Police and fire services keep asking our dealers for a heavy multirotor drone for patrol and rescue work, and we have nothing to sell them. Please design one. It carries one payload at a time, up to 6 kg: a winch, a searchlight or a net launcher. Those exist already. They slide in on a shoe (58 mm wide at the top, 60 long, 12 high, 60° flanks, a 5 mm hole mid-length in each flank, 5 mm below the top) or bolt to four M4 on a 100 mm square. They want 12 V at up to 4 A plus CAN from a four-pole M12 socket, and some hang 350 mm down.

Dealers will list it in the 1,600 mm class, measured between opposite motors, at 44.4 V nominal to suit their chargers. Keep it under 25 kg at takeoff with the full payload, because above that our customers need another approval. I want 15 minutes of hover at that weight, and if one motor dies it has to come down under control. One person should have it out of the van and ready in five minutes, with no tools and no loose parts to drop in the grass. In the van it gets a floor patch 850 mm square and 1.6 m of height. Batteries also change without tools. It must stand ready to fly on a 10° slope, take a 3 g landing fully loaded and keep working through a shower.

We'll build about 100 a year and I'd like the build cost near €8,000. We're a metal machining and sheet shop with some plastics work. We can't lay up composites, and there's €15,000 for tooling in total.

**Design reasoning**

## What 25 kg asks of the rotors

I size everything at the 25 kg limit, which is 245 N. The aircraft should hover at about half throttle thrust, so it needs some 500 N in all. A 3 g landing puts 25 × 9.81 × 3 / 2 = 368 N on each of two legs.

| Layout at 1,600 mm | Result |
|---|---|
| Four rotors | If one dies, its opposite must stop too. The last two would need 123 N each. |
| Eight rotors | Neighbours are 612 mm apart, so blades shrink to about 548 mm. Hover power rises about 16% for the smaller disc area. |
| **Six rotors** | Neighbours are 800 mm apart. 29-inch propellers leave about 64 mm between tips. |

Six it is. Each motor gives 85 N at 3 N m and 3,800 rpm, so full thrust is 510 N, or 2.1 times the weight. Hover needs 41 N and 3 × 41/85 = 1.4 N m, only a tenth under the 1.6 N m rating, so a thrust stand must confirm the propeller's torque and the motor's heat. A winding of 100 rpm/V reaches 3,800 rpm at 38 V, which leaves 6 V under 44.4 V for losses in winding and leads; the same stand must show what thrust remains on nearly empty packs. Direct drive avoids a reducer.

With one motor dead and its opposite idling, four carry 61 N each. That takes 2.2 N m, above the rating, so it can serve to land but not to carry on. The windings then make (2.2/1.6)² = 1.9 times their rated heat, and how long they bear it has to be measured. Of these four, the two that turn the same way sit on one side, so correcting the heading would tip the aircraft. Before release, the flight controller must be made to let the heading go and keep the aircraft level while it turns and sinks. Two things have to be worked out for that: how it recognises a dead motor, as the speed controllers report nothing back, and how fast the aircraft may turn before sensors and motors can't follow.

## Packing 920 mm of arm and blade

From fold pivot to blade tip is 920 mm, and the pivots stand 490 mm above the floor. Arms folded downward would hit the ground at the motor, 552 mm out. Detachable arms mean loose parts. So the arms fold upward, with each propeller turned in line with its arm. Folded, the aircraft is 726 mm over the skids and 1,410 mm high.

## A latch that lift pulls shut

Full lift gives 85 N × 0.552 m = 47 N m at the pivot. A screwed collar would carry it, but that is six collars to tighten and one to forget. I use a hook under each arm that catches a 6 mm hardened pin in the fork, 40 mm below the pivot. The hook sees 47 / 0.0394 = 1,190 N, and the line of pull passes through its own pin, so the load has no lever to open it. A button frees it. When the arm is lowered, a ramp lets it latch by itself.

Upright, the arm is held by a friction washer pressed with 800 N, good for about 2.4 N m. A 1.2 kg arm on a 10° slope needs at most 1.1 N m, even with all its mass at the motor.

The price is precision. The latch has 0.15 mm of nominal play, 0.1 at the tooth and 0.05 in the hook's eye. That is 2.1 mm at the motor, and there is no adjustment. The latch bores are therefore held to 0.05 mm from the faces that meet.

The arm is 35 × 1 mm carbon tube. At the socket's mouth it carries 85 × 492 / 883 = 47 MPa.

## A hub made as a thin box

At the fork's screws the lift moment is 50 N m. A single plate, with 59 mm of width left there beside the screw holes, would need 5 mm of aluminium at 200 MPa. Two 1.5 mm plates 65 mm apart take the moment as about 770 N in their own planes. Six bent webs, from fork to fork, carry the shear. The boards and radios sit inside and the batteries on top.

## Motor, controller and cap as one pod

The motor's upper bearing takes the lift against a lip in the base. The lower one is preloaded by a wave washer, which the lift never passes through. The speed controller lies in the motor mount on a thermal pad, with its tail in the tube, so the phase leads stay short. A finned cap closes the end.

## Legs and payload

The payload mount's lowest point is about 408 mm above the floor, so a 350 mm payload clears. Two T-legs splay 21°, which sets the skids 700 mm apart and leaves the belly open fore and aft.

- The leg tube, 25 × 1.5 mm, sees 368 × 145 / 478 = 112 MPa across its lower bolt holes.
- The fork's 10 mm tail carries the leg. It sees 56 N m at its root (51 at the estimated 23 kg) and at most 128 MPa across the screw holes nearest that root.
- All six forks are alike, so four carry an unused tail of about 22 g. That is cheaper than a second part.

The payload plate hangs on four rods in rubber bushes. It carries two dovetail rails with a sprung plunger for the shoe, and M4 standoffs on the 100 mm square.

## Power and wires

Two 22.2 V, 22 Ah packs in series give 44.4 V. Hover at 25 kg takes 1.44 N m at about 2,640 rpm on each shaft, or 2,400 W in all. At an assumed 90% for motors and controllers that becomes 60 A, and 80% of the charge lasts 17 minutes. A solid-state cut-off with a 120 A slow fuse feeds a board with one fused outlet per arm. Each arm's wires are gripped by a bung in the tube and a clip in the hub, with slack at the fold, and end in plugs.

## Pieces, materials and processes

The cost aim and tooling budget rule out large moulds. The big shells are vacuum formed, and the one injection mould goes to the small root cover, needed 600 times a year.

| Pieces | Material | Process and what it asks |
|---|---|---|
| Deck, lower plate, payload plate | 6061-T6 | Laser cut, flat |
| Hub webs, battery tray | 5052-H32 | Laser cut and bent; this alloy takes the tight bends |
| Forks, arm sockets, mounts, caps, tees, rails | 6061-T6 | Milled |
| Motor bases and bells, leg sockets | 6061-T6 | Turned, then milled |
| Latch hook | 420 stainless | Milled, hardened, tooth gauged afterwards |
| Arms, legs, skids | Carbon tube | Bought cut to length, arms and legs also drilled |
| Hub shell, canopy | ABS | Vacuum formed; walls flare for release |
| Side fairings, radomes | ASA | Vacuum formed |
| Root cover | ASA | Injection moulded, 1° draft |
| Canopy aprons, brackets, hinges | PA12 | Powder printed; the aprons tuck in below the canopy's shoulders |

Motors' wound and magnetic parts, controllers, propellers, bearings, packs and radios are bought.

## Assembly and service

1. Screw the forks to the lower plate and the webs to the forks, then fit shell, payload mount and legs.
2. Fit the electronics and close the deck.
3. Build each arm with its motor on the bench, pin it in its fork, fit its hook and plug it in through the deck's window.
4. Add covers, fairings, tray, packs and canopy, and last the propellers.

An arm comes off without solder, but the battery tray must come out first to reach its plugs. A leg comes off by two bolts.

## Check against the brief

| Target | Verdict |
|---|---|
| 6 kg payload | To be load-tested, also off centre |
| Shoe, M4 square | Met at the mount; the aerials hang up to 21 mm lower, 102 mm to each side, so wide payloads need a trial fit |
| 12 V, 4 A and CAN | All on the M12 socket, but with no margin on current: converter and socket are rated at just 4 A. If they overheat in the closed hub, both need a higher rating. The payloads' pin order must be asked for |
| 350 mm payload | Met, about 57 mm spare |
| 1,600 mm, 44.4 V | Met |
| Under 25 kg | To be weighed: 17 + 6 = 23 kg estimated, perhaps 24 with all the wiring |
| 15 min hover | 17 min calculated, 16 if motors and controllers reach only 85%; to be tested |
| Landing with a dead motor | Missed so far: thrust suffices while the motors bear the heat, but heading can't be held with alternating rotors, and the control for a turning descent is still to be worked out, then tested |
| Van space | Met: 726 mm wide, under 600 mm deep, 1,410 mm high |
| Five minutes, no tools or loose parts | No tools or loose parts needed with a payload on the shoe; a bolted one needs a key, so it goes on beforehand; time to be tested. One person has to lift 17 kg, or up to 23 with a bolted payload, and the model has no handles, so safe grips must be settled |
| Tool-free battery change | Met: magnets, straps and plugs |
| 10° slope | Met: tips at atan(186/550) = 18° or more, even with the centre of mass at the packs' height |
| 3 g landing | Level touchdown: the fork tail's 128 MPa is under the 240 MPa at which 6061-T6 may yield; the leg tube's 112 MPa still needs its maker's strength figure for drilled tube. One skid taking it all doubles both, and 256 MPa could bend the tail, so it must grow from 10 to 12 mm (178 MPa). The other pieces and a one-skid landing to be tested |
| Shower | Upstands, membranes and foam seals shed water, but the hub is not watertight; to be tested |
| €8,000 and €15,000 tooling | Not costed; served by formed shells, one small mould, stock tube and one fork for all six places. Bought parts, machining hours and tools must be priced before release |

One further weak spot: the flight controller has a single inertial unit and a single 5 V feed, so either failing loses the aircraft. Above people, mass and cost don't excuse that: both need a backup before release, and that need is missed so far. The flight board has to be laid out anew, with more than one inertial unit and a second 5 V inlet, and with diodes so that a failed feed can't pull down the other. It must be settled how the controller tells which unit is wrong, and whether that takes a third. The second feed also needs its own fused outlet and a place for its converter in the hub. The model has neither backup, nor the flight control for the turning descent with a dead motor.

design.py (build123d, millimetres) builds the pieces and their assembly, and ends with product, the parts list, where each made piece names the folder of its shop programs. Its other words: bodies: what moves as one, the first standing still; joins: how the copies of a body hold; joints: a tree, each at 0 in the pose drawn; stops: copies that meet at the end of a range; springs: their two ends; order: each copy with the way it comes from, and how far; show: about six seconds of the product at work; beside: lies by the product; slings: cloth or cord fast to two bodies; carries: the load of its use; yearly: how many are made in a year; spec: the ratings, loads, sizes and flows of such a product; drives: what moves each axis; tools: tool points with their payload; balances: it walks, flies, swims or balances; harnesses: wires and cables with their ends, holds and runs, cut to length; tolerances: datums, sizes and fits that matter, by piece. Part 1 of 4:

FILE: design.py
"""Industrial hexacopter with folding arms, two T-legs and a hinged battery canopy."""

import math
from functools import cache

from build123d import *


# Layout: legs at +-x, skids along y, nose toward -y
ARM_ANGLES = (60, 120, 180, 240, 300, 0)  # odd rotors turn anticlockwise
BLADE_ANGLES = (5, 128, 32, 153, 28, 80)
LEG_ANGLES = (180, 0)
ARM_Z, ROTOR_R, PIVOT_R = 470, 800, 248
FOLD = 90  # upward, so that the aircraft stays on its skids

# Metric coarse threads
PITCH = {2.5: 0.45, 3: 0.5, 4: 0.7, 5: 0.8, 6: 1}
CLEAR = {2.5: 2.9, 3: 3.4, 4: 4.5, 5: 5.5}
LEAD_IN = 0.3
PIN_GRIP = 0.02  # seats of m6 dowel pins are reamed so much under size
CSK = {3: 6.72, 4: 8.96}  # heads to ISO 10642
STANDOFF_D, STANDOFF_M4_D, CLINCH = 4.2, 7.1, (4.2, 6.3, 1.5)  # self-clinching; the M3 nut's shank, body and height

# Hub
BELLY_Z, DECK_Z, PLATE_T, SHELL_T, TRIM_GAP = 436, 504, 1.5, 1.5, 0.3
FLOOR_Z = BELLY_Z + SHELL_T + PLATE_T
HUB_H = DECK_Z - PLATE_T - FLOOR_Z
SHELL_H = DECK_Z - PLATE_T - TRIM_GAP - BELLY_Z
HUB_FLAT, STUB_R, STUB_HALF, STUB_BLEND = 195, 228, 27, 20
SHELL_FLARE, SHELL_EDGE, SHELL_TRIM = 3, 3, STUB_R - 0.5
DECK_WINDOW_R, BELLY_HEAD_D, BELLY_LEG_D, BELLY_SOCKET_D, BELLY_SCREW_D, LEG_NOTCH = 86, 11, 38, 20, 9, 60
PACK_SLOT, DRIVER_D, TRIM_T, TRIM_LIP, TRIM_UPSTAND = (86, 24, 6), 7, 1, 3, 5
SPACER_D, SPACER_THREAD, HAT_D, HAT_T = 8, 12, 14, 1
SEAL_T, SEAL_SQUEEZE, SEAL_LAP, PLATE_INSET = 12, 2.7, 1.4, 4  # the foam is squeezed 20 to 26%
SPACERS = ((0, 152), (0, -152), (132, 76), (-132, 76), (132, -76), (-132, -76))

# Fold joint: x outward from the pivot, z up from the arm's axis
PIVOT_D, PIVOT_Z, PIVOT_HEAD_D, EAR_R = 8, 20, 12, 9
PIN_D, PIN_HEAD_D, PIN_HEAD, PIN_L, PIN_THREAD, PIN_EDGE = 7.97, 11.97, 7, 21.2, 13, 0.4
PIN_SLOT = 2  # wide and deep: a screwdriver holds the pin while its screw is set or undone
BUSH_D, BUSH_L, BUSH_FLANGE_D, BUSH_FLANGE = 10, 11, 15, 1
FRICTION_D, DISC_D, DISC_BORE, DISC_T, DISC_H = 18, 15, 5.2, 0.7, 0.8  # pressed with 800 N, the pivot brakes with 2.4 N m and keeps a folded arm upright
FORK_HALF, CHEEK_HALF, FORK_GAP = 18, 14, 8
FORK_WALL, FORK_BACK, FORK_TAIL, FORK_TAIL_T = -28, -50, -74, 10  # the tail carries a leg: 51 N m in a 3 g landing
FORK_LOW, FORK_TOP = FLOOR_Z - ARM_Z, FLOOR_Z + HUB_H - ARM_Z
FORK_SILL, FORK_THREAD, THROAT_Z, HEEL_X, HEEL_TOP = FORK_LOW + FORK_TAIL_T, 12, 4, 10, -12
FORK_SCREWS = ((-38, 13), (-38, -13))
FORK_PIN_D, FORK_PIN_EDGE, CATCH_AT, STOP_AT = 6, 0.6, (0, -20), (3, 6)  # pressed in with a block between the cheeks
MEMBRANE_T, MEMBRANE_HALF, MEMBRANE_HOLE_D, MEMBRANE_Z, MEMBRANE_SLIT = 1, 17, 11, 0, 26
WEB_CORNER, WEB_TAB, WEB_ANGLE, WEB_H, WEB_Z, WEB_HOLE_D, WEB_SCREW_X, WEB_SCREW_ZS, WEB_THREAD = -53.5, 13, 60, 56, -1.5, 32, -45.5, (-25, 21), 11.5
BARREL_R, BARREL_BACK, BARREL_FLOOR, BARREL_FRONT, BARREL_BLEND = 20, 16, 18, 60, 6.5
LUG_HALF, LUG_BLEND, TOE_X, TOE_T, RIDGE_Z, RIDGE_XS, RIDGE_BLEND = 6.5, 4.5, -17, 5, 24, (28, 44, 52), 8.5
HEAD_HALF, WING_HALF, WING_Z, WING_T = 12, 22.5, 14, 3
KEEL_HALF, KEEL_Z, KEEL_XS, SLOT_HALF, SLOT_Z = 8, -32, (40, 50), 3.7, -20.5
PLUG_HOLE_D, LINER_D, LINER_BORE = 20.1, 20, 18  # passes an XT60
# Full lift, 47 N m, pulls the hook with 1200 N straight through its own pin, so it has no lever to open it
HOOK_AT, HOOK_PIN_D, HOOK_BORE, HOOK_R, HOOK_T, HOOK_OPEN = (33, -26), 5, 5.1, 5, 7, 11
HOOK_PLAY, HOOK_BITE, HOOK_ROOT, HOOK_LAND, HOOK_NOSE, HOOK_REST = 0.1, 2, 2.6, 1.5, (-16, -26), (8, 15)
HOOK_LOW, HOOK_LEAN = HOOK_AT[1] - HOOK_R, math.degrees(math.atan2(CATCH_AT[1] - HOOK_AT[1], HOOK_AT[0] - CATCH_AT[0]))
BUTTON_X, BUTTON_R = 65, 3.5
SPRING_X, SPRING_SEAT_D, SPRING_TOP, SPRING_L = 52, 5, SLOT_Z + 1, 10.5
SPRING_D, SPRING_WIRE, SPRING_COILS, SPRING_FREE = 4.4, 0.5, 7, 14.5  # 5 N shut, 10 N open

# Root cover, which folds with its arm, in the fold joint's frame; rows: x, crown height, crown radius
COVER_ROWS = ((-19, 37, 25.5), (41, 37, 25.5), (46, 36.5, 25.4), (51, 33.5, 25), (56, 28, 24.2), (60, 24.3, 23.5), (66, 23, 23))
COVER_LOW, COVER_T, COVER_DRAFT, COVER_SHUT_OFF, COVER_CORNER = -34, 2, 1, 3, 7
COVER_SCREWS, COVER_BOSS_D, COVER_PILOT, COVER_CLEAR = ((13, 19.5), (13, -19.5)), 4.6, (1.7, 8.5), 2.5

# Arm
TUBE_D, TUBE_T, TUBE_SEAT_D, TUBE_END = 35, 1, 35.2, -4  # the seats take tube of +-0.1
TUBE_START = PIVOT_R + BARREL_FLOOR
TUBE_L = ROTOR_R + TUBE_END - TUBE_START
SLEEVE_D, SLEEVE_BORE, SLEEVE_L, LOCATE_D = 32.75, 30, 38, 4.1
LOCATE_X = BARREL_FLOOR + SLEEVE_L / 2
BUNG_D, BUNG_T, BUNG_BORE, BUNG_MOUTH = SLEEVE_BORE + 0.6, 6, 9.6, 5

# Motor mount: x outward from the rotor's axis, z up from the arm's axis
MOUNT_BACK, MOUNT_FRONT, MOUNT_HALF, MOUNT_TOP, MOUNT_LOW = TUBE_END - SLEEVE_L, 30, 20.5, 24, -20
MOUNT_STEP_Z, MOUNT_KEEL, CLAMP_GAP, CLAMP_END, CLAMP_THREAD = -10, 17, 0.5, TUBE_END - 0.5, 11
MOTOR_PCD, RIB_R = 50, 4.5
RIB_X, RIB_Y = MOTOR_PCD / 4, MOTOR_PCD / 2 * math.sin(math.radians(60))
MOTOR_SCREWS = [(x, y) for x in (-RIB_X, RIB_X) for y in (RIB_Y, -RIB_Y)]
CLAMP_SCREWS = [(MOUNT_BACK + 9, y) for y in (RIB_Y, -RIB_Y)]
DOWEL_X = TUBE_END - SLEEVE_L / 2
BAY_HALF, BAY_BACK, BAY_FLOOR = 14.5, -9, -7.5
ESC_BACK, ESC_FRONT, ESC_W, ESC_H, ESC_SCREW_XS, ESC_THREAD, PAD_T = -69, 21, 24, 14, (2, 14), 6, 0.5  # its tail lies in the tube
PHASE_YS, PHASE_Z, LUG_T = (-7.5, 0, 7.5), 9, 0.8  # three M3 terminals in its front face
CAP_T, CAP_THREAD, FIN_T, FIN_PITCH, FIN_LOW, FIN_HIGH = 2.5, 6.5, 3, 9.5, 1, 13
CAP_SCREWS = [(y, z) for z in (14, -5.5) for y in (17.5, -17.5)]

# Motor: z up from the mount's top face
CUP_D, CUP_T, CUP_H, CUP_FLOOR, LIP_R, LIP_HALF, LIP_BLEND = 90, 1.5, 18, 2, 48, 26, 5.5
BOSS_D, BOSS_H, SEAT_D, TOWER_D, TOWER_H, TOWER_BORE = 60, 6, 31, 27.95, 33.5, 19.5
LEAD_X, DRAIN_R, DRAIN_D, WIRE_HOLE_D, GROMMET_D, GROMMET_BORE, GROMMET_L = 22, 37, 8, 12.1, 12, 10, 6
BEARING_BORE, BEARING_D, BEARING_W, BEARING_ZS = 10, 22, 6, (6, 26)  # 6900
# Lift goes from the retainer through the clamped inner rings and the upper bearing into the tower's lip.
# The wave washer pushes the sliding lower outer ring the same way, so lift adds to the preload and never passes the spring.
FIXED_SEAT_D, SLIDING_SEAT_D, SLIDING_SEAT_L, WAVE_D, WAVE_BORE, WAVE_H = 21.99, 22.02, BEARING_ZS[1] - 1, 21.8, 16.8, 1.6
GROOVE_D, GROOVE_W, GROOVE_Z, CIRCLIP_T, CIRCLIP_W, CIRCLIP_LUG = 23, 1.1, BEARING_ZS[0] - WAVE_H, 1, 2.5, 4.2  # DIN 472 for a bore of 22
RING_D, RING_BORE, RING_L = 13.5, 10.1, BEARING_ZS[1] - BEARING_ZS[0] - BEARING_W
STATOR_D, STATOR_BORE, STATOR_Z, STATOR_H, SLOTS, POLES = 78, 28, 18, 12, 36, 40
YOKE_R, TOOTH_W, COIL_T, SLOT_LINER = 29, 2.4, 1.2, 0.2
BELL_D, BELL_Z, BELL_TOP, BELL_WEB, BELL_EDGE, CAN_BORE, CAN_Z, SPIGOT_H = 86, 33, 38, 2, 2, 83, 16.5, 2
SPIGOT_D, SPIGOT_BORE, NOSE_D, NOSE_Z = CAN_BORE - 0.05, 79, 13.5, BEARING_ZS[1] + BEARING_W
BELL_GROOVE_Z, BELL_GROOVE = 34, 1
PROP_SEAT_D, PROP_Z, PROP_HUB_H, PROP_PCD, PROP_PLATE_T, PROP_BORE = 38, 44, 10, 28, 3, 10.05
SHAFT_LOW, SHAFT_TOP, SHAFT_THREAD, SHAFT_PRESS_D, PILOT_D, COLLAR_D, COLLAR_H = BEARING_ZS[0] + 0.3, 63, 11, 10.04, 9.97, 14, 2
JOURNAL_D, RETAINER = 9.99, (12, 6.4, 1.6)  # g6; washer to ISO 7089

# Propeller 29 x 9.5; rows: radius, chord, thickness, twist, sweep of the mid-chord toward the trailing edge
BLADE_ROWS = ((12, 27, 8.5, 0, 0), (30, 32, 8.5, 6, 1), (55, 49, 8, 18, 6), (85, 65, 7, 22, 10), (120, 66, 6, 18, 10), (170, 59, 5, 13, 8),
              (230, 50, 4, 10, 6), (290, 39, 3, 8, 4), (336, 28, 2.2, 7, 4), (358, 20, 1.6, 6, 5), (368, 9, 1, 6, 7))

# Landing gear
SKID_X, SKID_D, SKID_T, SKID_L, FOAM_D, FOAM_BORE, FOAM_L = 350, 16, 1, 372, 26, 16.1, 86
LEG_D, LEG_T, LEG_SPLAY = 25, 1.5, 21
LEG_DROP = FLOOR_Z - PLATE_T - FOAM_D / 2
LEG_X, LEG_SPAN = SKID_X - LEG_DROP * math.tan(math.radians(LEG_SPLAY)), LEG_DROP / math.cos(math.radians(LEG_SPLAY))
LEG_SOCKET_D, LEG_SOCKET_L, LEG_SOCKET_FLOOR, LEG_SEAT_D, LEG_BOLT_ZS, LEG_THREAD = 32, 64, 18, 25.2, (30, 50), 10  # a leg comes off by its two bolts
LEG_SCREWS = [(x, y) for x in (-6, 6) for y in (-6, 6)]
TEE_D, TEE_L, TEE_NECK_D, TEE_H, TEE_FLOOR, TEE_EAR, TEE_EAR_END, TEE_EAR_HALF, TEE_BLEND = 21, 46, 30, 52, 16, (18, 46), 22, 5, 6.5
SKID_SEAT_D, SADDLE_HALF, SADDLE_TOP, TEE_SAW_D, TEE_SAW_AT = 16.2, TEE_NECK_D / 2 + 0.5, TEE_D / 2 + 0.5, 40, (31, 36)
SLIT, PINCH_SEAT_D = 1.2, 6
LEG_L = LEG_SPAN - LEG_SOCKET_FLOOR - TEE_FLOOR

# Canopy: half outlines (y, height over the deck) from the foot to the crown
CANOPY_MID = ((168, 0), (189, 36), (201, 63), (195, 82), (174, 100), (117, 122), (56, 132), (0, 135))
CANOPY_END = ((168, 0), (185, 37), (198, 66), (193, 82), (171, 99), (115, 118), (55, 128), (0, 130))
FAIRING_ROUND = ((157, 0), (169, 35), (176, 61), (170, 77), (151, 93), (102, 110), (49, 118), (0, 120))
FAIRING_FACE = ((133, 0), (138, 30), (138, 53), (132, 69), (117, 82), (80, 95), (40, 99), (0, 100))
DOME_ARCH = ((86, 0), (81, 14), (73, 28), (62, 41), (49, 53), (34, 62), (17, 68), (0, 70))
CANOPY_X, ROUND_X, STEP_X, FACE_X, DOME_X = 110, 122, 130, 148, 182
CANOPY_T, FAIRING_T, RADOME_T, BEZEL_T, SEAM, TRIM_DEPTH = 2, 1.7, 1.6, 2, 1.5, 16
APRON_Z, APRON_LAP = 76, 10  # the formed hood ends on its shoulders, where the aprons that tuck in are bonded, filled and painted
GUTTER_X, GUTTER_T, GUTTER_LIP, GUTTER_FLOOR, GUTTER_HALF = 105.5, 1.5, 3, 8, 140  # lip and floor: inset from the hood's outside
POD_INSET, POD_DRAFT, POD_EDGE = 1.5, 1, 3
RAIL_HALF, RAIL_W, RAIL_H, RAIL_T, BOND, FAIRING_WINDOW = 70, 7, 12, 3.2, 0.1, (200, 150, 30)
FOOT_T, BRACKET_W, BRACKET_H, BRACKET_TOE, BRACKET_BLEND = 7, 22, 46, 9, 12
GASKET_L, GASKET_W, GASKET_T, GASKET_Y, CANOPY_LIFT = 216, 8, 3, 168, 2
BREATHERS, BREATHER = [(y, 112) for y in (-38, 0, 38)], (14, 2.5)
FAIRING_SCREW = (101, 112)
HINGE_X, HINGE_Y, HINGE_Z, KNUCKLE_R, KNUCKLE_W, HINGE_SCREW_X, CANOPY_OPEN = 45, 182, 7, 4.5, 10, 16, 80
HINGE_HALF, HINGE_BORE, HINGE_PLAY, CATCH_HALF, CATCH_Z, PILOT_BOSS_D, PILOT_BORE = 12, 3.2, 0.6, GUTTER_X - 1, GASKET_T + 0.5, 12, 7.8
STAY_X, STAY_Y, STAY_LUG, STAY_LUG_T, CORD_D, KNOT_D, EYE_T = 101, -90, (-154, 9), 6, 2, 5, 0.8
MAGNET_D, MAGNET_H, MAGNETS = 12, 3, ((55, -150), (-55, -150))

# Electrics
BATTERY, BATTERY_X, STRAP_W, STRAP_T, STRAP_Y = (91, 206, 68), 48, 20, 1.5, 60
TRAY_POST, TRAY_HALF, TAB_W, TAB_BEND, TAB_K = 12, 116, 110, 1.5, 0.38
TAB_Y, TAB_ARC = BATTERY[1] / 2, math.pi / 2 * (TAB_BEND + TAB_K * PLATE_T)
TRAY_POSTS = [(x, y) for x in (-70, 70) for y in (-110, 110)]
TRAY_Z = DECK_Z - PLATE_T + TRAY_POST
POST_L, PILLAR_H, DAMPER_H, FLIGHT_POST = 8, 15, 8, 6
DAMPING_T = 3  # 120 g on four mounts of 0.75 N/mm swing at 25 Hz, well under the rotors' 43 to 63 Hz and their blades' 86 to 127
POWER_FLAT, POWER_T, FLIGHT_FLAT, FLIGHT_T = 62, 2, 40, 1.6
FEED_Y, FEED_PITCH, FEED_D, FEED_RISE = 52, 15, 7, 35
POWER_HOLES = [(x, y) for x in (-26, 26) for y in (-26, 26)]
FLIGHT_HOLES = [(x, y) for x in (-19, 19) for y in (-19, 19)]
POWER_Z = FLOOR_Z - PLATE_T + POST_L
DAMPED_Z = POWER_Z + POWER_T + PILLAR_H + DAMPER_H
FLIGHT_Z = DAMPED_Z + FLIGHT_POST
SWITCH_X, SWITCH_D, SWITCH_L, BUTTON_RISE = 22, 12, 18, 29
CUTOFF, CUTOFF_Y, CUTOFF_EARS = (60, 50, 42), 119, ((-35, -10), (35, -10), (-45, 20), (45, 20))  # the pack plugs push down between its four feet
CUTOFF_SOCKETS = [(SWITCH_X, -CUTOFF[1] / 2, CUTOFF[2] - 4), (SWITCH_X, CUTOFF[1] / 2, BUTTON_RISE)]
PACK_PLUG, PACK_PLUG_X, PACK_PLUG_Y, PACK_PLUG_Z, PACK_NOSE, PACK_PITCH, PACK_LEAD = (36, 17, 24), 22, 131, DECK_Z + TRIM_UPSTAND, 14, 16, (70, 58)
CONVERTER, CONVERTER_R, CONVERTER_ANGLES, CONVERTER_EARS, EAR_T = (36, 28, 16), 126, (270, 330), ((0, -19), (0, 19)), 2
CLIP_R, CLIP_Z = 108, 453
GNSS, GNSS_X, GNSS_PLUG_AT = (32, 32, 11), 111, (19, 7)
RADIO, BELLY_R, RADIO_ANGLES, LAMP_ANGLE = (42, 28, 12), 118, (30, 150), 210
SMA_D, SMA_PITCH, SMA_L, SMA_HOLE_D, AERIAL_D, AERIAL_LS = 6.35, 0.706, 9, 6.5, 9, (50, 36)
STAND_H, STAND_W, STAND_T, STAND_SCREW_Y, PLUG_Z = 84, 14, 3, 32, 5
SOCKET_AT, SOCKET_D, SOCKET_L, SOCKET_PCD = (118, -118), 12, 12, 5  # M12, A-coded, to IEC 61076-2-101

# Payload mount
ISOLATOR_D, ISOLATOR_H, ISOLATOR_NECK_D, SNUBBER = 16, 15, 12, (16, 4.3, 1.5)
HANGER_L = 2 * ISOLATOR_H + PLATE_T
PAYLOAD_PLATE, PAYLOAD_T, PAYLOAD_WAIST, PAYLOAD_WINDOW_D, PAYLOAD_GRID, PAYLOAD_POST = (148, 132), 3, 45, 44, 100, 14
SHOE_W, SHOE_L, SHOE_H, SHOE_PLAY, DOVETAIL, DOVETAIL_H, DOVETAIL_X = 58, 60, 12, 0.2, 60, 10, 40
DOVETAIL_SCREWS = [(35, y) for y in (-22, 22)]
PLUNGER_THREAD, PLUNGER_HEX, PLUNGER_PIN_D, PLUNGER_REACH, PLUNGER_KNOB, PLUNGER_TRAVEL = 11, 8, 4, 18, (11, 10), 6
PAYLOAD_POSTS = [*((x * PAYLOAD_GRID / 2, y * PAYLOAD_GRID / 2) for x in (-1, 1) for y in (-1, 1)), (0, (SHOE_L + STANDOFF_M4_D) / 2)]  # the last stops the shoe
ISOLATORS = [(x, y) for x in (-66, 66) for y in (-58, 58)]  # a finger's width from the arms' plugs

WINCH_AT, SEARCHLIGHT_AT, LAUNCHER_AT = (-95, -101, -43.5), (172, 2, 25), (-64, 108, 20)
LAMP_HEAD_AT, LAMP_HEAD_R, LAMP_HEAD_DROP, LAMP_HEAD_L, LAMP_HEAD_ROUND = (-146, 84, 92), 31, 27, 64, 24
LAMP_ARM_Y, LAMP_YOKE_X, LAMP_YOKE_T, LAMP_MOTOR_D, LAMP_PAN_Y = 32, -108, 6, 32, 68
BARREL_AT, BARREL_HEADING, BARREL_RISE, BREECH_R, BREECH_L, BREECH_RIBS = (-44, 52, 199), -42, 24, 42, 50, 14
HORN_ROWS = ((33, 50), (34, 105), (36, 145), (40, 170))  # radius, distance from the breech
BARREL_STRAPS = ((18, 44, 12), (102, 41, 24))  # distance from the breech, radius, width
RELEASE_AT = (-14, -28)

ON_FLOOR = (Align.CENTER, Align.CENTER, Align.MIN)
UP, DOWN = (0, 0, 1), (0, 0, -1)


def turned(angle, x, y=0.0):
    """A point of an arm's frame in the hub's plan."""
    c, s = math.cos(math.radians(angle)), math.sin(math.radians(angle))
    return x * c - y * s, x * s + y * c


def drilled_depth(d, thread):
    return thread + 2.5 * PITCH[d]


def block(xs, ys, zs, mode=Mode.ADD):
    with Locations((sum(xs) / 2, sum(ys) / 2, sum(zs) / 2)):
        Box(abs(xs[1] - xs[0]), abs(ys[1] - ys[0]), abs(zs[1] - zs[0]), mode=mode)


def boss(at, along, d, length, mode=Mode.ADD):
    with Locations(Plane(at, z_dir=along)):
        Cylinder(d / 2, length, align=ON_FLOOR, mode=mode)


def bore(at, along, d, depth):
    boss(at, along, d, depth, Mode.SUBTRACT)


def tapped(at, along, d, depth):
    bore(at, along, d, depth)
    bore(at, along, d - PITCH[d], drilled_depth(d, depth))


def lead_in(part, at, d, size=LEAD_IN):
    """Chamfers the mouth of a bore or the end of a spigot."""
    rims = part.edges().filter_by(GeomType.CIRCLE)
    chamfer([rim for rim in rims if abs(2 * rim.radius - d) < 0.01 and (rim.arc_center - Vector(at)).length < 0.01], size)


def half_section(*points):
    """The section (radius, z) of a piece that is round about z."""
    with BuildSketch(Plane.XZ) as section:
        with BuildLine():
            Polyline(*points, close=True)
        make_face()
    return section.sketch


def make_ring(outside, inside, height):
    with BuildPart() as ring:
        Cylinder(outside / 2, height, align=ON_FLOOR)
        Hole(inside / 2)
    return ring.part


# ---------------------------------------------------------------- hub

HUB_SCREWS = [turned(a, PIVOT_R + x, y) for a in ARM_ANGLES for x, y in FORK_SCREWS]
LEG_HOLES = [turned(a, LEG_X + x, y) for a in LEG_ANGLES for x, y in LEG_SCREWS]
CONVERTER_POSTS = [turned(a, CONVERTER_R + x, y) for a in CONVERTER_ANGLES for x, y in CONVERTER_EARS]
UNIT_POSTS = [(x, CUTOFF_Y + y) for x, y in CUTOFF_EARS] + CONVERTER_POSTS
FAIRING_SCREWS = [turned(a, FAIRING_SCREW[0], s * FAIRING_SCREW[1]) for a in LEG_ANGLES for s in (1, -1)]
HINGE_SCREWS = [(x + dx, HINGE_Y) for x in (-HINGE_X, HINGE_X) for dx in (-HINGE_SCREW_X, HINGE_SCREW_X)]
STAND_SCREWS, STAY_SCREWS = [(GNSS_X, s * STAND_SCREW_Y) for s in (-1, 1)], [(s * STAY_X, STAY_Y) for s in (-1, 1)]
DECK_NUTS = FAIRING_SCREWS + HINGE_SCREWS + STAND_SCREWS + STAY_SCREWS
AERIALS, LAMP_AT = [turned(a, BELLY_R) for a in RADIO_ANGLES], turned(LAMP_ANGLE, BELLY_R)
RAIL_SCREWS = [turned(a, *p) for a in (0, 180) for p in DOVETAIL_SCREWS]
WEB_FLAT, WEB_HALF = turned(30, PIVOT_R + WEB_CORNER, -FORK_HALF)
WEB_SETBACK, WEB_ARC = (TAB_BEND + PLATE_T) * math.tan(math.radians(WEB_ANGLE / 2)), math.radians(WEB_ANGLE) * (TAB_BEND + TAB_K * PLATE_T)


def hub_outline(grow, reach, z=0.0):
    """The six-sided plan, grown beyond the belly's, with a stub out to reach at each corner."""
    half = STUB_HALF + grow
    root = (HUB_FLAT + grow - half / 2) / math.cos(math.radians(30))
    with BuildSketch(Plane.XY.offset(z)) as plan:
        Polygon(*[turned(a, *p) for a in ARM_ANGLES for p in ((root, -half), (reach, -half), (reach, half), (root, half))], align=None)
        fillet([v for v in plan.vertices() if math.hypot(v.X, v.Y) < math.hypot(root, half) + 1], STUB_BLEND - grow)
    return plan.sketch


def shell_form(inset, reach, top):
    """The tub before trimming: its outside, or inset by the wall, the tool that it is drawn over."""
    with BuildPart() as form:
        flares = [(z, SHELL_FLARE * z / SHELL_H - inset) for z in (inset, top)]
        loft([hub_outline(flare, reach + flare, z) for z, flare in flares], ruled=True)
        fillet(form.edges().group_by(Axis.Z)[0], SHELL_EDGE - inset)
    return form.part


def make_hub_shell():
    with BuildPart() as shell:
        add(shell_form(0, STUB_R + 10, SHELL_H))
        add(shell_form(SHELL_T, STUB_R + 10, SHELL_H + 1), mode=Mode.SUBTRACT)
        with PolarLocations(SHELL_TRIM + 15, 6):
            Box(30, 4 * STUB_HALF, 3 * SHELL_H, mode=Mode.SUBTRACT)
        with BuildSketch():
            for points, d in ((HUB_SCREWS + AERIALS, BELLY_HEAD_D), (SPACERS, BELLY_SCREW_D), ([SOCKET_AT, LAMP_AT, *ISOLATORS], BELLY_SOCKET_D)):
                with Locations(*points):
                    Circle(d / 2)
            with PolarLocations(LEG_X + LEG_NOTCH / 2, 2):  # notches let it down over the leg sockets
                SlotCenterToCenter(LEG_NOTCH, BELLY_LEG_D)
        extrude(amount=SHELL_EDGE, mode=Mode.SUBTRACT)
        bore((SWITCH_X, HUB_FLAT - 5, ARM_Z - BELLY_Z), (0, 1, 0), SWITCH_D + 0.5, 10)  # arming switch
    return shell.part


def make_lower_plate():
    with BuildPart() as plate:
        with BuildSketch():
            add(hub_outline(-PLATE_INSET, STUB_R))
            Circle(24, mode=Mode.SUBTRACT)
            for points, d in ((HUB_SCREWS, CLEAR[5]), ([*SPACERS, *LEG_HOLES], CLEAR[4]), (ISOLATORS, ISOLATOR_NECK_D), (POWER_HOLES + UNIT_POSTS, STANDOFF_D),
                              ([SOCKET_AT, LAMP_AT], SOCKET_D + 0.3), (AERIALS, SMA_HOLE_D)):
                with Locations(*points):
                    Circle(d / 2, mode=Mode.SUBTRACT)
        extrude(amount=PLATE_T)
    return plate.part


def make_deck():
    with BuildPart() as deck:
        with BuildSketch():
            add(hub_outline(SHELL_FLARE + 0.5, STUB_R))
            Circle(DECK_WINDOW_R, mode=Mode.SUBTRACT)  # windows and holes
            with Locations((0, PACK_PLUG_Y)):
                RectangleRounded(*PACK_SLOT, mode=Mode.SUBTRACT)
            for points, d in ((HUB_SCREWS, CLEAR[5]), (SPACERS, CLEAR[4]), (TRAY_POSTS + DECK_NUTS, STANDOFF_D), (CONVERTER_POSTS, DRIVER_D)):
                with Locations(*points):
                    Circle(d / 2, mode=Mode.SUBTRACT)
        extrude(amount=PLATE_T)
    return deck.part


def web_blank():
    corner = WEB_HALF + WEB_ARC - 2 * WEB_SETBACK
    with BuildPart() as blank:
        with BuildSketch():
            with Locations((0, WEB_Z)):
                Rectangle(2 * (corner + WEB_TAB), WEB_H)
                with GridLocations(2 * SWITCH_X, 0, 2, 1):
                    Circle(WEB_HOLE_D / 2, mode=Mode.SUBTRACT)
            with Locations(*[(s * (corner + WEB_SCREW_X - WEB_CORNER), z) for s in (1, -1) for z in WEB_SCREW_ZS]):
                Circle(CLEAR[4] / 2, mode=Mode.SUBTRACT)
        extrude(amount=PLATE_T)
    return blank.part


def make_hub_web():
    """A shear web from fork to fork, which makes a box of the two plates. Lies on its back: y is the arm's height."""
    (tip_x, tip_z), (hole_x, hole_z), (way_x, way_z) = (turned(WEB_ANGLE, *p) for p in ((WEB_TAB, 0), (WEB_SCREW_X - WEB_CORNER, 0), (0, 1)))
    with BuildPart() as web:
        with BuildSketch(Plane.XZ.offset(-WEB_Z)):
            with BuildLine():
                FilletPolyline((-WEB_HALF - tip_x, tip_z), (-WEB_HALF, 0), (WEB_HALF, 0), (WEB_HALF + tip_x, tip_z), radius=TAB_BEND + PLATE_T)
                offset(amount=PLATE_T, side=Side.LEFT)
            make_face()
        extrude(amount=WEB_H / 2, both=True)
        for s in (1, -1):
            bore((s * SWITCH_X, WEB_Z, 0), UP, WEB_HOLE_D, PLATE_T)
            for z in WEB_SCREW_ZS:
                bore((s * (WEB_HALF + hole_x), z, hole_z), (s * way_x, 0, way_z), CLEAR[4], PLATE_T)
    return web.part


def make_edge_trim(length, width, corner):
    """A rubber channel round an opening in the deck, whose upstand turns water away; one without a length is round."""
    with BuildPart() as trim:
        for grow, low, height, mode in ((TRIM_LIP, -TRIM_T, TRIM_T, Mode.ADD), (0, 0, PLATE_T + TRIM_UPSTAND, Mode.ADD), (TRIM_LIP, PLATE_T, TRIM_T, Mode.ADD),
                                        (-TRIM_T, -TRIM_T, TRIM_T + PLATE_T + TRIM_UPSTAND, Mode.SUBTRACT)):
            with BuildSketch(Plane.XY.offset(low)):
                RectangleRounded(length + 2 * grow, width + 2 * grow, corner + grow) if length else Circle(corner + grow)
            extrude(amount=height, mode=mode)
    return trim.part


def tapped_rod(length):
    with BuildPart() as rod:
        Cylinder(SPACER_D / 2, length, align=ON_FLOOR)
        tapped((0, 0, 0), UP, 4, SPACER_THREAD)
        tapped((0, 0, length), DOWN, 4, SPACER_THREAD)
    return rod.part


def make_spacer():
    return tapped_rod(HUB_H)


def make_shell_collar():
    """Its spigot takes the screw's force through the shell to the lower plate; its brim only carries the shell."""
    with BuildPart() as collar:
        boss((0, 0, 0), DOWN, HAT_D, HAT_T)
        boss((0, 0, 0), UP, SPACER_D, SHELL_T)
        Hole(CLEAR[4] / 2)
    return collar.part


def make_fork_membrane():
    """Shuts a fork's way round the arm's wires; its slit opens for the plugs. Lies flat: y is the arm's height."""
    with BuildPart() as membrane:
        with BuildSketch():
            with Locations((0, (FORK_SILL + FORK_TOP) / 2)):
                RectangleRounded(2 * MEMBRANE_HALF, FORK_TOP - FORK_SILL, 1)
            with Locations((0, MEMBRANE_Z)):
                Circle(MEMBRANE_HOLE_D / 2, mode=Mode.SUBTRACT)
                SlotOverall(MEMBRANE_SLIT, MEMBRANE_T, rotation=90, mode=Mode.SUBTRACT)
        extrude(amount=MEMBRANE_T)
    return membrane.part


def make_stub_seal():
    """A foam wedge between a fork's post and the shell's flaring wall."""
    gap = STUB_HALF - SHELL_T - FORK_HALF + SEAL_SQUEEZE
    with BuildPart() as seal:
        with BuildSketch():
            Polygon((0, 0), (gap, 0), (gap + SHELL_FLARE, HUB_H), (0, HUB_H), align=None)
        extrude(amount=SEAL_T)
    return seal.part


# ---------------------------------------------------------------- payload mount

def make_payload_plate():
    """Carries two dovetail rails for a quick-release shoe and, standing past them, four M4 on a square of 100."""
    with BuildPart() as plate:
        with BuildSketch() as plan:
            Rectangle(*PAYLOAD_PLATE)
            with PolarLocations(2 * PAYLOAD_WAIST, 4):
                Circle(PAYLOAD_WAIST, mode=Mode.SUBTRACT)
            fillet(plan.vertices(), ISOLATOR_D / 2)
            for points, d in (([(0, 0)], PAYLOAD_WINDOW_D), (ISOLATORS + RAIL_SCREWS, CLEAR[4]), (PAYLOAD_POSTS, STANDOFF_M4_D)):
                with Locations(*points):
                    Circle(d / 2, mode=Mode.SUBTRACT)
        extrude(amount=PAYLOAD_T)
    return plate.part


def make_payload_hanger():
    """Runs through both halves of an isolator: the rubber is only squeezed, and its washer can't pass the lower plate."""
    return tapped_rod(HANGER_L)


def make_isolator():
    with BuildPart() as half:
        boss((0, 0, 0), UP, ISOLATOR_NECK_D, PLATE_T / 2)
        boss((0, 0, PLATE_T / 2), UP, ISOLATOR_D, ISOLATOR_H)
        Hole(SPACER_D / 2)
    return half.part


def dovetail_flank(drop):
    """Half the shoe's width, so far under its top."""
    return SHOE_W / 2 - drop / math.tan(math.radians(DOVETAIL))


def rail_end():
    lip = dovetail_flank(DOVETAIL_H - 1) + SHOE_PLAY
    with BuildSketch() as end:
        Polygon((dovetail_flank(0) + SHOE_PLAY, 0), (lip, 1 - DOVETAIL_H), (lip, -DOVETAIL_H), (DOVETAIL_X, -DOVETAIL_H), (DOVETAIL_X, 0), align=None)
    return end.sketch


def make_dovetail_rail():
    with BuildPart() as rail:
        extrude(Plane.XZ * rail_end(), SHOE_L / 2, both=True)
        for x, y in DOVETAIL_SCREWS:
            bore((x, y, 0), DOWN, 4, DOVETAIL_H)
        bore((DOVETAIL_X, 0, -DOVETAIL_H / 2), (-1, 0, 0), 6, DOVETAIL_X)
    return rail.part


def make_plunger_body():
    with BuildPart() as body:
        with BuildSketch():
            RegularPolygon(PLUNGER_HEX / 2, 6, major_radius=False)
        extrude(amount=PLUNGER_HEX)
        boss((0, 0, 0), DOWN, 6, PLUNGER_THREAD)
        Hole(PLUNGER_PIN_D / 2 + 0.03)
    return body.part


def make_plunger_pin():
    with BuildPart() as pin:
        boss((0, 0, PLUNGER_HEX), UP, *PLUNGER_KNOB)
        chamfer(pin.edges().filter_by(GeomType.CIRCLE), 2)
        boss((0, 0, PLUNGER_HEX), DOWN, PLUNGER_PIN_D, PLUNGER_HEX + PLUNGER_REACH)
    return pin.part


# ---------------------------------------------------------------- fold joint

def nearest(sketch, point):
    return sketch.vertices().sort_by_distance((*point, 0))[0]


def fork_side():
    """The fork from the side: tail, post, the throat that the folded cover dips into, the pivot's ear, and the heel that the spread arm rests on."""
    with BuildSketch() as side:
        with BuildLine():
            Polyline((EAR_R, PIVOT_Z), (HEEL_X, HEEL_TOP), (HEEL_X, FORK_LOW), (FORK_TAIL, FORK_LOW), (FORK_TAIL, FORK_SILL), (FORK_BACK, FORK_SILL),
                     (FORK_BACK, FORK_TOP), (FORK_WALL, FORK_TOP), (FORK_WALL, THROAT_Z))
            TangentArc((FORK_WALL, THROAT_Z), (-EAR_R, THROAT_Z), tangent=(0, -1))
            Line((-EAR_R, THROAT_Z), (-EAR_R, PIVOT_Z))
            TangentArc((-EAR_R, PIVOT_Z), (EAR_R, PIVOT_Z), tangent=(0, 1))
        make_face()
        fillet(nearest(side, (HEEL_X, FORK_LOW)), 4)
    return side.sketch


def make_fork():
    with BuildPart() as fork:
        extrude(Plane.XZ * fork_side(), FORK_HALF, both=True)
        for ys in ((-FORK_HALF, -CHEEK_HALF), (-FORK_GAP, FORK_GAP), (CHEEK_HALF, FORK_HALF)):
            block((FORK_WALL, HEEL_X), ys, (FORK_LOW, FORK_TOP), Mode.SUBTRACT)
        block((FORK_BACK, FORK_WALL), (-FORK_GAP, FORK_GAP), (FORK_SILL, FORK_TOP), Mode.SUBTRACT)  # way for the wires
        bore((0, -CHEEK_HALF, PIVOT_Z), (0, 1, 0), PIVOT_HEAD_D, CHEEK_HALF)
        bore((0, CHEEK_HALF, PIVOT_Z), (0, -1, 0), PIVOT_D, CHEEK_HALF)
        lead_in(fork, (0, -CHEEK_HALF, PIVOT_Z), PIVOT_HEAD_D)
        for x, z in (CATCH_AT, STOP_AT):
            bore((x, -CHEEK_HALF, z), (0, 1, 0), FORK_PIN_D - PIN_GRIP, 2 * CHEEK_HALF)
        for x, y in FORK_SCREWS:
            tapped((x, y, FORK_LOW), UP, 5, FORK_THREAD)
            tapped((x, y, FORK_TOP), DOWN, 5, FORK_THREAD)
        for x, y in LEG_SCREWS:
            bore((LEG_X - PIVOT_R + x, y, FORK_LOW), UP, CLEAR[4], FORK_TAIL_T)
        for s in (1, -1):
            for z in WEB_SCREW_ZS:
                tapped((WEB_SCREW_X, s * FORK_HALF, z), (0, -s, 0), 4, WEB_THREAD)
    return fork.part


def make_fork_pin():
    with BuildPart() as pin:
        Cylinder(FORK_PIN_D / 2, 2 * CHEEK_HALF, align=ON_FLOOR)
        chamfer(pin.edges().filter_by(GeomType.CIRCLE), FORK_PIN_EDGE)
    return pin.part


def barrel_end():
    """The socket from the tube's side: barrel, keel for the hook, and the ridge that runs into the lug."""
    with BuildSketch() as end:
        Circle(BARREL_R)
        Rectangle(2 * KEEL_HALF, -KEEL_Z, align=(Align.CENTER, Align.MAX))
        Rectangle(2 * LUG_HALF, PIVOT_Z + EAR_R, align=(Align.CENTER, Align.MIN))
        fillet([v for v in end.vertices() if abs(math.hypot(v.X, v.Y) - BARREL_R) < 0.01 and abs(v.Y) > 1], BARREL_BLEND)
    return end.sketch


def socket_head():
    """The wall behind the barrel, with a wing for each of the cover's bosses."""
    half = ((HEAD_HALF, KEEL_Z), (HEAD_HALF, WING_Z - WING_T), (WING_HALF, WING_Z - WING_T), (WING_HALF, WING_Z), (HEAD_HALF, WING_Z), (LUG_HALF, PIVOT_Z + EAR_R))
    with BuildSketch() as head:
        Polygon(*half, *[(-y, z) for y, z in half[::-1]], align=None)
        fillet([v for v in head.vertices() if abs(abs(v.X) - HEAD_HALF) < 0.01 and v.Y > 0], LUG_BLEND)
    return head.sketch


def socket_side():
    """The socket from the side: its back rests on the fork's heel, and the lug's toe meets the stop pin with the arm upright."""
    top, (rise, fall, run_out) = PIVOT_Z + EAR_R, RIDGE_XS
    with BuildSketch() as side:
        with BuildLine():
            RadiusArc((0, PIVOT_Z - EAR_R), (-EAR_R, PIVOT_Z), EAR_R)
            Polyline((-EAR_R, PIVOT_Z), (TOE_X, PIVOT_Z), (TOE_X, PIVOT_Z + TOE_T), (-EAR_R, top), (BARREL_BACK, top), (rise, RIDGE_Z), (fall, RIDGE_Z),
                     (run_out, -SLOT_Z), (BARREL_FRONT, -SLOT_Z), (BARREL_FRONT, SLOT_Z), (KEEL_XS[1], SLOT_Z), (KEEL_XS[0], KEEL_Z), (HEEL_X, KEEL_Z),
                     (HEEL_X, PIVOT_Z - EAR_R), (0, PIVOT_Z - EAR_R))
        make_face()
        fillet([nearest(side, p) for p in ((rise, RIDGE_Z), (run_out, -SLOT_Z), (KEEL_XS[1], SLOT_Z))], RIDGE_BLEND)
        fillet([nearest(side, p) for p in ((-EAR_R, PIVOT_Z), (HEEL_X, PIVOT_Z - EAR_R))], LUG_BLEND)
    return side.sketch


def make_arm_socket():
    with BuildPart() as socket:
        extrude(Plane.YZ.offset(BARREL_BACK) * barrel_end(), BARREL_FRONT - BARREL_BACK)
        extrude(Plane.YZ.offset(HEEL_X) * socket_head(), BARREL_BACK - HEEL_X)
        block((TOE_X, HEEL_X), (-LUG_HALF, LUG_HALF), (0, PIVOT_Z + EAR_R))
        extrude(Plane.XZ * socket_side(), WING_HALF + 1, both=True, mode=Mode.INTERSECT)
        bore((BARREL_FLOOR, 0, 0), (1, 0, 0), TUBE_SEAT_D, BARREL_FRONT)
        lead_in(socket, (BARREL_FRONT, 0, 0), TUBE_SEAT_D)
        bore((0, 0, 0), (1, 0, 0), PLUG_HOLE_D, BARREL_FRONT)
        bore((0, -LUG_HALF, PIVOT_Z), (0, 1, 0), BUSH_D, 2 * LUG_HALF)
        bore((LOCATE_X, 0, 0), UP, 4 - PIN_GRIP, RIDGE_Z)
        block((HEEL_X, BARREL_FRONT), (-SLOT_HALF, SLOT_HALF), (KEEL_Z, SLOT_Z), Mode.SUBTRACT)
        bore((HOOK_AT[0], -KEEL_HALF, HOOK_AT[1]), (0, 1, 0), HOOK_PIN_D - PIN_GRIP, 2 * KEEL_HALF)
        bore((SPRING_X, 0, SPRING_TOP), DOWN, SPRING_SEAT_D, SPRING_L)
        for x, y in COVER_SCREWS:
            bore((x, y, WING_Z), DOWN, COVER_CLEAR, WING_T)
    return socket.part


def make_pivot_pin():
    """Its head slides through one cheek and draws the socket against the friction washer on the other."""
    with BuildPart() as pin:
        Cylinder(PIN_D / 2, PIN_L, align=ON_FLOOR)
        chamfer(pin.edges().sort_by(Axis.Z)[-1], PIN_EDGE)
        boss((0, 0, 0), DOWN, PIN_HEAD_D, PIN_HEAD)
        with Locations((0, 0, -PIN_HEAD)):
            Box(2 * PIN_HEAD_D, PIN_SLOT, PIN_SLOT, align=ON_FLOOR, mode=Mode.SUBTRACT)
        tapped((0, 0, PIN_L), DOWN, 5, PIN_THREAD)
    return pin.part


def make_disc_spring():
    with BuildPart() as spring:
        revolve(half_section((DISC_BORE / 2, DISC_H - DISC_T), (DISC_D / 2, 0), (DISC_D / 2, DISC_T), (DISC_BORE / 2, DISC_H)), Axis.Z)
    return spring.part


def make_pivot_bush():
    with BuildPart() as bush:
        Cylinder(BUSH_FLANGE_D / 2, BUSH_FLANGE, align=ON_FLOOR)
        boss((0, 0, 0), DOWN, BUSH_D, BUSH_L)
        Hole(PIVOT_D / 2 + 0.01)
    return bush.part


def hook_side():
    """From the nose: a ramp that the catch pin pushes aside, the tooth, the rest that lies in the socket's slot, the eye, and the tail with its button."""
    x, z = HOOK_AT
    seat = CATCH_AT[1] - FORK_PIN_D / 2 - LEAD_IN
    tip = Vector(CATCH_AT) + turned(-HOOK_LEAN, -FORK_PIN_D / 2 - HOOK_PLAY, HOOK_BITE)
    root = (tip.X - (tip.Y - seat) * math.tan(math.radians(HOOK_LEAN)), seat)
    stop = Vector(HOOK_AT) + turned(-HOOK_OPEN, BARREL_FRONT - x, SLOT_Z - z)
    with BuildSketch() as side:
        Polygon((HOOK_NOSE[0] + HOOK_R, HOOK_LOW), (BUTTON_X - BUTTON_R, HOOK_LOW), (BUTTON_X, HOOK_LOW - BUTTON_R), (BUTTON_X + BUTTON_R, HOOK_LOW), (BUTTON_X + BUTTON_R, stop.Y),
                (stop.X, stop.Y), (x, z + HOOK_R), (HOOK_REST[1], SLOT_Z), (HOOK_REST[0], SLOT_Z), (FORK_PIN_D / 2, seat), root, (tip.X, tip.Y), (tip.X - HOOK_LAND, tip.Y), HOOK_NOSE, align=None)
        fillet([nearest(side, p) for p in (root, (FORK_PIN_D / 2, seat), (BUTTON_X - BUTTON_R, HOOK_LOW), (BUTTON_X, HOOK_LOW - BUTTON_R), (BUTTON_X + BUTTON_R, HOOK_LOW))], HOOK_ROOT)
    return side.sketch


def make_latch_hook():
    """Lies on its side: y is the arm's height. Only its button stands out of the cover, under the tube."""
    with BuildPart() as hook:
        extrude(hook_side(), HOOK_T / 2, both=True)
        with Locations(HOOK_AT):
            Hole(HOOK_BORE / 2)
        bore((SPRING_X, SPRING_TOP, 0), (0, -1, 0), SPRING_SEAT_D, SPRING_L)
    return hook.part


def make_latch_spring():
    return make_ring(SPRING_D, SPRING_D - 2 * SPRING_WIRE, SPRING_L)


def cover_section(x, crown, radius, low):
    """An upturned U whose sides open by the draft."""
    lean = math.radians(COVER_DRAFT)
    y, z = radius * math.cos(lean), crown - radius + radius * math.sin(lean)
    foot = y + (z - low) * math.tan(lean)
    with BuildSketch(Plane.YZ.offset(x)) as section:
        with BuildLine():
            ThreePointArc((y, z), (0, crown), (-y, z))
            Polyline((-y, z), (-foot, low), (foot, low), (y, z))
        make_face()
    return section.sketch


def cover_body(wall, low):
    """The cover's outside, or with its wall, the room in it."""
    sections = []
    for k, (x, crown, radius) in enumerate(COVER_ROWS):
        before, after = COVER_ROWS[k - 1], COVER_ROWS[min(k + 1, len(COVER_ROWS) - 1)]
        slope = (after[1] - before[1]) / (after[0] - before[0]) if k > 1 else 0
        sections.append(cover_section(x, crown - wall * math.hypot(1, slope), radius - wall, low))
    with BuildPart() as body:
        loft(sections[:2], ruled=True)
        loft(sections[1:])
    return body.part


def cover_room(low):
    """The room in the cover, less the two bosses that stand on the socket's wings."""
    with BuildPart() as room:
        add(cover_body(COVER_T, low))
        with BuildSketch(Plane.XY.offset(WING_Z)):
            with Locations(*[(x, y + math.copysign(COVER_BOSS_D, y)) for x, y in COVER_SCREWS]):
                SlotCenterToCenter(2 * COVER_BOSS_D, COVER_BOSS_D, rotation=90)
        extrude(amount=COVER_ROWS[0][1] - WING_Z, taper=-COVER_DRAFT, mode=Mode.SUBTRACT)
        fillet([edge for edge in room.edges(Select.NEW) if edge.bounding_box().max.Z > WING_Z + 1], COVER_T / 4)
        for x, y in COVER_SCREWS:
            boss((x, y, WING_Z), UP, *COVER_PILOT)
    return room.part

def cover_side(radius=COVER_CORNER):
    """The cover's extent from the side, with round lower corners."""
    with BuildSketch(Plane.XZ) as side:
        with Locations((COVER_ROWS[0][0], COVER_LOW)):  # the ends lean where the mould shuts
            Trapezoid(COVER_ROWS[-1][0] - COVER_ROWS[0][0], 100, 90 - COVER_SHUT_OFF, align=Align.MIN)
        if radius:
            fillet(side.vertices(), radius)
    return side.sketch


def make_root_cover():
    with BuildPart() as cover:
        add(cover_body(0, COVER_LOW - 1))
        add(cover_room(COVER_LOW - 2), mode=Mode.SUBTRACT)
        extrude(cover_side(), 2 * WING_HALF, both=True, mode=Mode.INTERSECT)
    return cover.part


# ---------------------------------------------------------------- arm and motor mount

def make_arm_tube():
    with BuildPart() as tube:
        boss((0, 0, 0), (1, 0, 0), TUBE_D, TUBE_L)
        bore((0, 0, 0), (1, 0, 0), TUBE_D - 2 * TUBE_T, TUBE_L)
        for x in (SLEEVE_L / 2, TUBE_L - SLEEVE_L / 2):
            bore((x, 0, 0), UP, LOCATE_D, TUBE_D)
    return tube.part


def make_crush_sleeve():
    with BuildPart() as sleeve:
        Cylinder(SLEEVE_D / 2, SLEEVE_L, align=ON_FLOOR)
        Hole(SLEEVE_BORE / 2)
        lead_in(sleeve, (0, 0, SLEEVE_L), SLEEVE_D)
        bore((0, 0, SLEEVE_L / 2), (1, 0, 0), LOCATE_D, SLEEVE_D)
    return sleeve.part


def make_wire_bung():
    """Goes over the wires from the side and is pushed into the tube."""
    with BuildPart() as bung:
        add(make_ring(BUNG_D, BUNG_BORE, BUNG_T))
        block((-BUNG_MOUTH / 2, BUNG_MOUTH / 2), (0, BUNG_D), (0, BUNG_T), Mode.SUBTRACT)
    return bung.part


def make_wire_grommet():
    return make_ring(GROMMET_D, GROMMET_BORE, GROMMET_L)


def make_socket_liner():
    return make_ring(LINER_D, LINER_BORE, BARREL_FLOOR - BARREL_BACK)


def mount_plan():
    """The mount from above, with a rib round each screw."""
    with BuildSketch() as plan:
        with Locations((MOUNT_BACK, 0)):
            Rectangle(MOUNT_FRONT - MOUNT_BACK, 2 * MOUNT_HALF, align=(Align.MIN, Align.CENTER))
        with Locations(*CLAMP_SCREWS, *MOTOR_SCREWS):
            Circle(RIB_R)
        fillet([v for v in plan.vertices() if abs(abs(v.Y) - MOUNT_HALF) < 0.01 and MOUNT_BACK + 1 < v.X < MOUNT_FRONT - 1], RIB_R)
    return plan.sketch


def make_motor_mount():
    with BuildPart() as mount:
        extrude(Plane.XY.offset(MOUNT_STEP_Z) * mount_plan(), MOUNT_TOP - MOUNT_STEP_Z)
        block((TUBE_END, MOUNT_FRONT), (-MOUNT_KEEL, MOUNT_KEEL), (MOUNT_LOW, MOUNT_STEP_Z))
        block((MOUNT_BACK, TUBE_END), (-TUBE_D, TUBE_D), (MOUNT_LOW, CLAMP_GAP), Mode.SUBTRACT)
        bore((TUBE_END, 0, 0), (-1, 0, 0), TUBE_D, SLEEVE_L)
        with BuildSketch(Plane.XY.offset(BAY_FLOOR)):  # bay for the speed controller
            with Locations((BAY_BACK, 0)):
                RectangleRounded(2 * MOUNT_FRONT, 2 * BAY_HALF, RIB_R, align=(Align.MIN, Align.CENTER))
        extrude(amount=MOUNT_TOP - BAY_FLOOR, mode=Mode.SUBTRACT)
        for x, y in MOTOR_SCREWS:
            bore((x, y, MOUNT_STEP_Z), UP, CLEAR[4], MOUNT_TOP - MOUNT_STEP_Z)
        for x, y in CLAMP_SCREWS:
            tapped((x, y, CLAMP_GAP), UP, 4, CLAMP_THREAD)
        bore((DOWEL_X, 0, 0), UP, 4 - PIN_GRIP, MOUNT_TOP)
        for x in ESC_SCREW_XS:
            bore((x, 0, MOUNT_LOW), UP, CLEAR[3], BAY_FLOOR - MOUNT_LOW)
        for y, z in CAP_SCREWS:
            tapped((MOUNT_FRONT, y, z), (-1, 0, 0), 2.5, CAP_THREAD)
    return mount.part


def make_tube_clamp():
    with BuildPart() as clamp:
        extrude(Plane.XY.offset(MOUNT_STEP_Z) * mount_plan(), -MOUNT_STEP_Z)
        block((MOUNT_BACK, CLAMP_END), (-MOUNT_KEEL, MOUNT_KEEL), (MOUNT_LOW, MOUNT_STEP_Z))
        block((MOUNT_BACK, CLAMP_END), (-TUBE_D, TUBE_D), (MOUNT_LOW - 1, -CLAMP_GAP), Mode.INTERSECT)
        bore((MOUNT_BACK, 0, 0), (1, 0, 0), TUBE_D, SLEEVE_L)
        for x, y in CLAMP_SCREWS + MOTOR_SCREWS[:2]:
            bore((x, y, 0), DOWN, CLEAR[4], -MOUNT_LOW)
    return clamp.part


def cap_outline():
    with BuildSketch() as outline:
        with Locations((0, MOUNT_TOP)):
            Rectangle(2 * MOUNT_HALF, MOUNT_TOP - MOUNT_STEP_Z, align=(Align.CENTER, Align.MAX))
        Polygon((-MOUNT_KEEL, MOUNT_LOW), (MOUNT_KEEL, MOUNT_LOW), (MOUNT_HALF, MOUNT_STEP_Z), (-MOUNT_HALF, MOUNT_STEP_Z), align=None)
    return outline.sketch


def make_end_cap():
    """Lies on its back: y is the mount's height."""
    with BuildPart() as cap:
        extrude(cap_outline(), CAP_T)
        with BuildSketch(*[Plane.YZ.offset(k * FIN_PITCH) for k in (-1, 0, 1)]):
            Polygon((MOUNT_LOW, CAP_T), (MOUNT_TOP, CAP_T), (MOUNT_TOP, CAP_T + FIN_HIGH), (MOUNT_LOW, CAP_T + FIN_LOW), align=None)
        extrude(amount=FIN_T / 2, both=True)
        with Locations(*CAP_SCREWS):
            Hole(CLEAR[2.5] / 2)
    return cap.part


def make_thermal_pad():
    with BuildPart() as pad:
        with BuildSketch():
            with Locations(((TUBE_END + ESC_FRONT) / 2, 0)):
                RectangleRounded(ESC_FRONT - TUBE_END - 1, ESC_W, 1)
            with Locations(*[(x, 0) for x in ESC_SCREW_XS]):
                Circle(CLEAR[3] / 2, mode=Mode.SUBTRACT)
        extrude(amount=PAD_T)
    return pad.part


def make_speed_controller():
    with BuildPart() as esc:
        block((ESC_BACK, ESC_FRONT), (-ESC_W / 2, ESC_W / 2), (0, ESC_H))
        fillet(esc.edges().filter_by(Axis.X), 1.5)
        for x in ESC_SCREW_XS:
            bore((x, 0, 0), UP, 3, ESC_THREAD)
        for y in PHASE_YS:
            bore((ESC_FRONT, y, PHASE_Z), (-1, 0, 0), 3, ESC_THREAD)
    return esc.part


# ---------------------------------------------------------------- motor and propeller

PROP_SCREWS = [turned(a, PROP_PCD / 2) for a in (45, 135, 225, 315)]


def cup_plan():
    """The cup from above, with its bumper lip toward the arm's tip."""
    with BuildSketch() as plan:
        Circle(LIP_R)
        Rectangle(CUP_D, 2 * LIP_HALF, align=(Align.MIN, Align.CENTER), mode=Mode.INTERSECT)
        Circle(CUP_D / 2)
        fillet([v for v in plan.vertices() if abs(math.hypot(v.X, v.Y) - CUP_D / 2) < 0.01 and v.X > 0], LIP_BLEND)
    return plan.sketch


def make_motor_base():
    with BuildPart() as base:
        extrude(cup_plan(), CUP_H)
        bore((0, 0, CUP_FLOOR), UP, CUP_D - 2 * CUP_T, CUP_H)
        for d, height in ((BOSS_D, BOSS_H), (SEAT_D, STATOR_Z), (TOWER_D, TOWER_H)):  # bearing tower
            boss((0, 0, 0), UP, d, height)
        Hole(TOWER_BORE / 2)
        bore((0, 0, 0), UP, FIXED_SEAT_D, NOSE_Z)
        bore((0, 0, 0), UP, SLIDING_SEAT_D, SLIDING_SEAT_L)
        bore((0, 0, GROOVE_Z), DOWN, GROOVE_D, GROOVE_W)
        lead_in(base, (0, 0, 0), SLIDING_SEAT_D)
        lead_in(base, (0, 0, TOWER_H), TOWER_D)
        with BuildSketch():
            with Locations(*MOTOR_SCREWS):
                Circle(2)
            with PolarLocations(DRAIN_R, 6, 30):
                Circle(DRAIN_D / 2)
            with Locations((LEAD_X, 0)):
                Circle(WIRE_HOLE_D / 2)
        extrude(amount=BOSS_H, mode=Mode.SUBTRACT)
    return base.part


def make_motor_bell():
    with BuildPart() as bell:
        web, spigot = BELL_TOP - BELL_WEB, BELL_Z - SPIGOT_H
        revolve(half_section((0, NOSE_Z), (NOSE_D / 2, NOSE_Z), (NOSE_D / 2, web), (SPIGOT_BORE / 2, web), (SPIGOT_BORE / 2, spigot), (SPIGOT_D / 2, spigot),
                             (SPIGOT_D / 2, BELL_Z), (BELL_D / 2, BELL_Z), (BELL_D / 2, BELL_TOP - BELL_EDGE), (BELL_D / 2 - BELL_EDGE, BELL_TOP),
                             (PROP_SEAT_D / 2, BELL_TOP), (PROP_SEAT_D / 2, PROP_Z), (0, PROP_Z)), Axis.Z)
        with Locations((0, 0, BELL_GROOVE_Z)):
            add(make_ring(BELL_D + 2, BELL_D - BELL_GROOVE, BELL_GROOVE), mode=Mode.SUBTRACT)
        Hole(BEARING_BORE / 2)
        bore((0, 0, PROP_Z), DOWN, COLLAR_D + 1, COLLAR_H)
        lead_in(bell, (0, 0, PROP_Z - COLLAR_H), BEARING_BORE)
        lead_in(bell, (0, 0, spigot), SPIGOT_D)
        with PolarLocations(PROP_PCD / 2, 4, 45):  # propeller seat: four M3 round a pilot of 10
            Hole(1.5)
    return bell.part


def make_motor_shaft():
    with BuildPart() as shaft:
        boss((0, 0, SHAFT_LOW), UP, JOURNAL_D, BEARING_ZS[1] - SHAFT_LOW)
        boss((0, 0, BEARING_ZS[1]), UP, BEARING_BORE, BEARING_W + 1)
        boss((0, 0, NOSE_Z + 1), UP, SHAFT_PRESS_D, PROP_Z - NOSE_Z - 1)
        boss((0, 0, PROP_Z), DOWN, COLLAR_D, COLLAR_H)
        boss((0, 0, PROP_Z), UP, PILOT_D, SHAFT_TOP - PROP_Z)
        ends = shaft.edges().filter_by(GeomType.CIRCLE).sort_by(Axis.Z)
        chamfer([ends[0], ends[-1]], 0.5)
        tapped((0, 0, SHAFT_LOW), UP, 6, SHAFT_THREAD)
    return shaft.part


def make_bearing_spacer():
    return make_ring(RING_D, RING_BORE, RING_L)
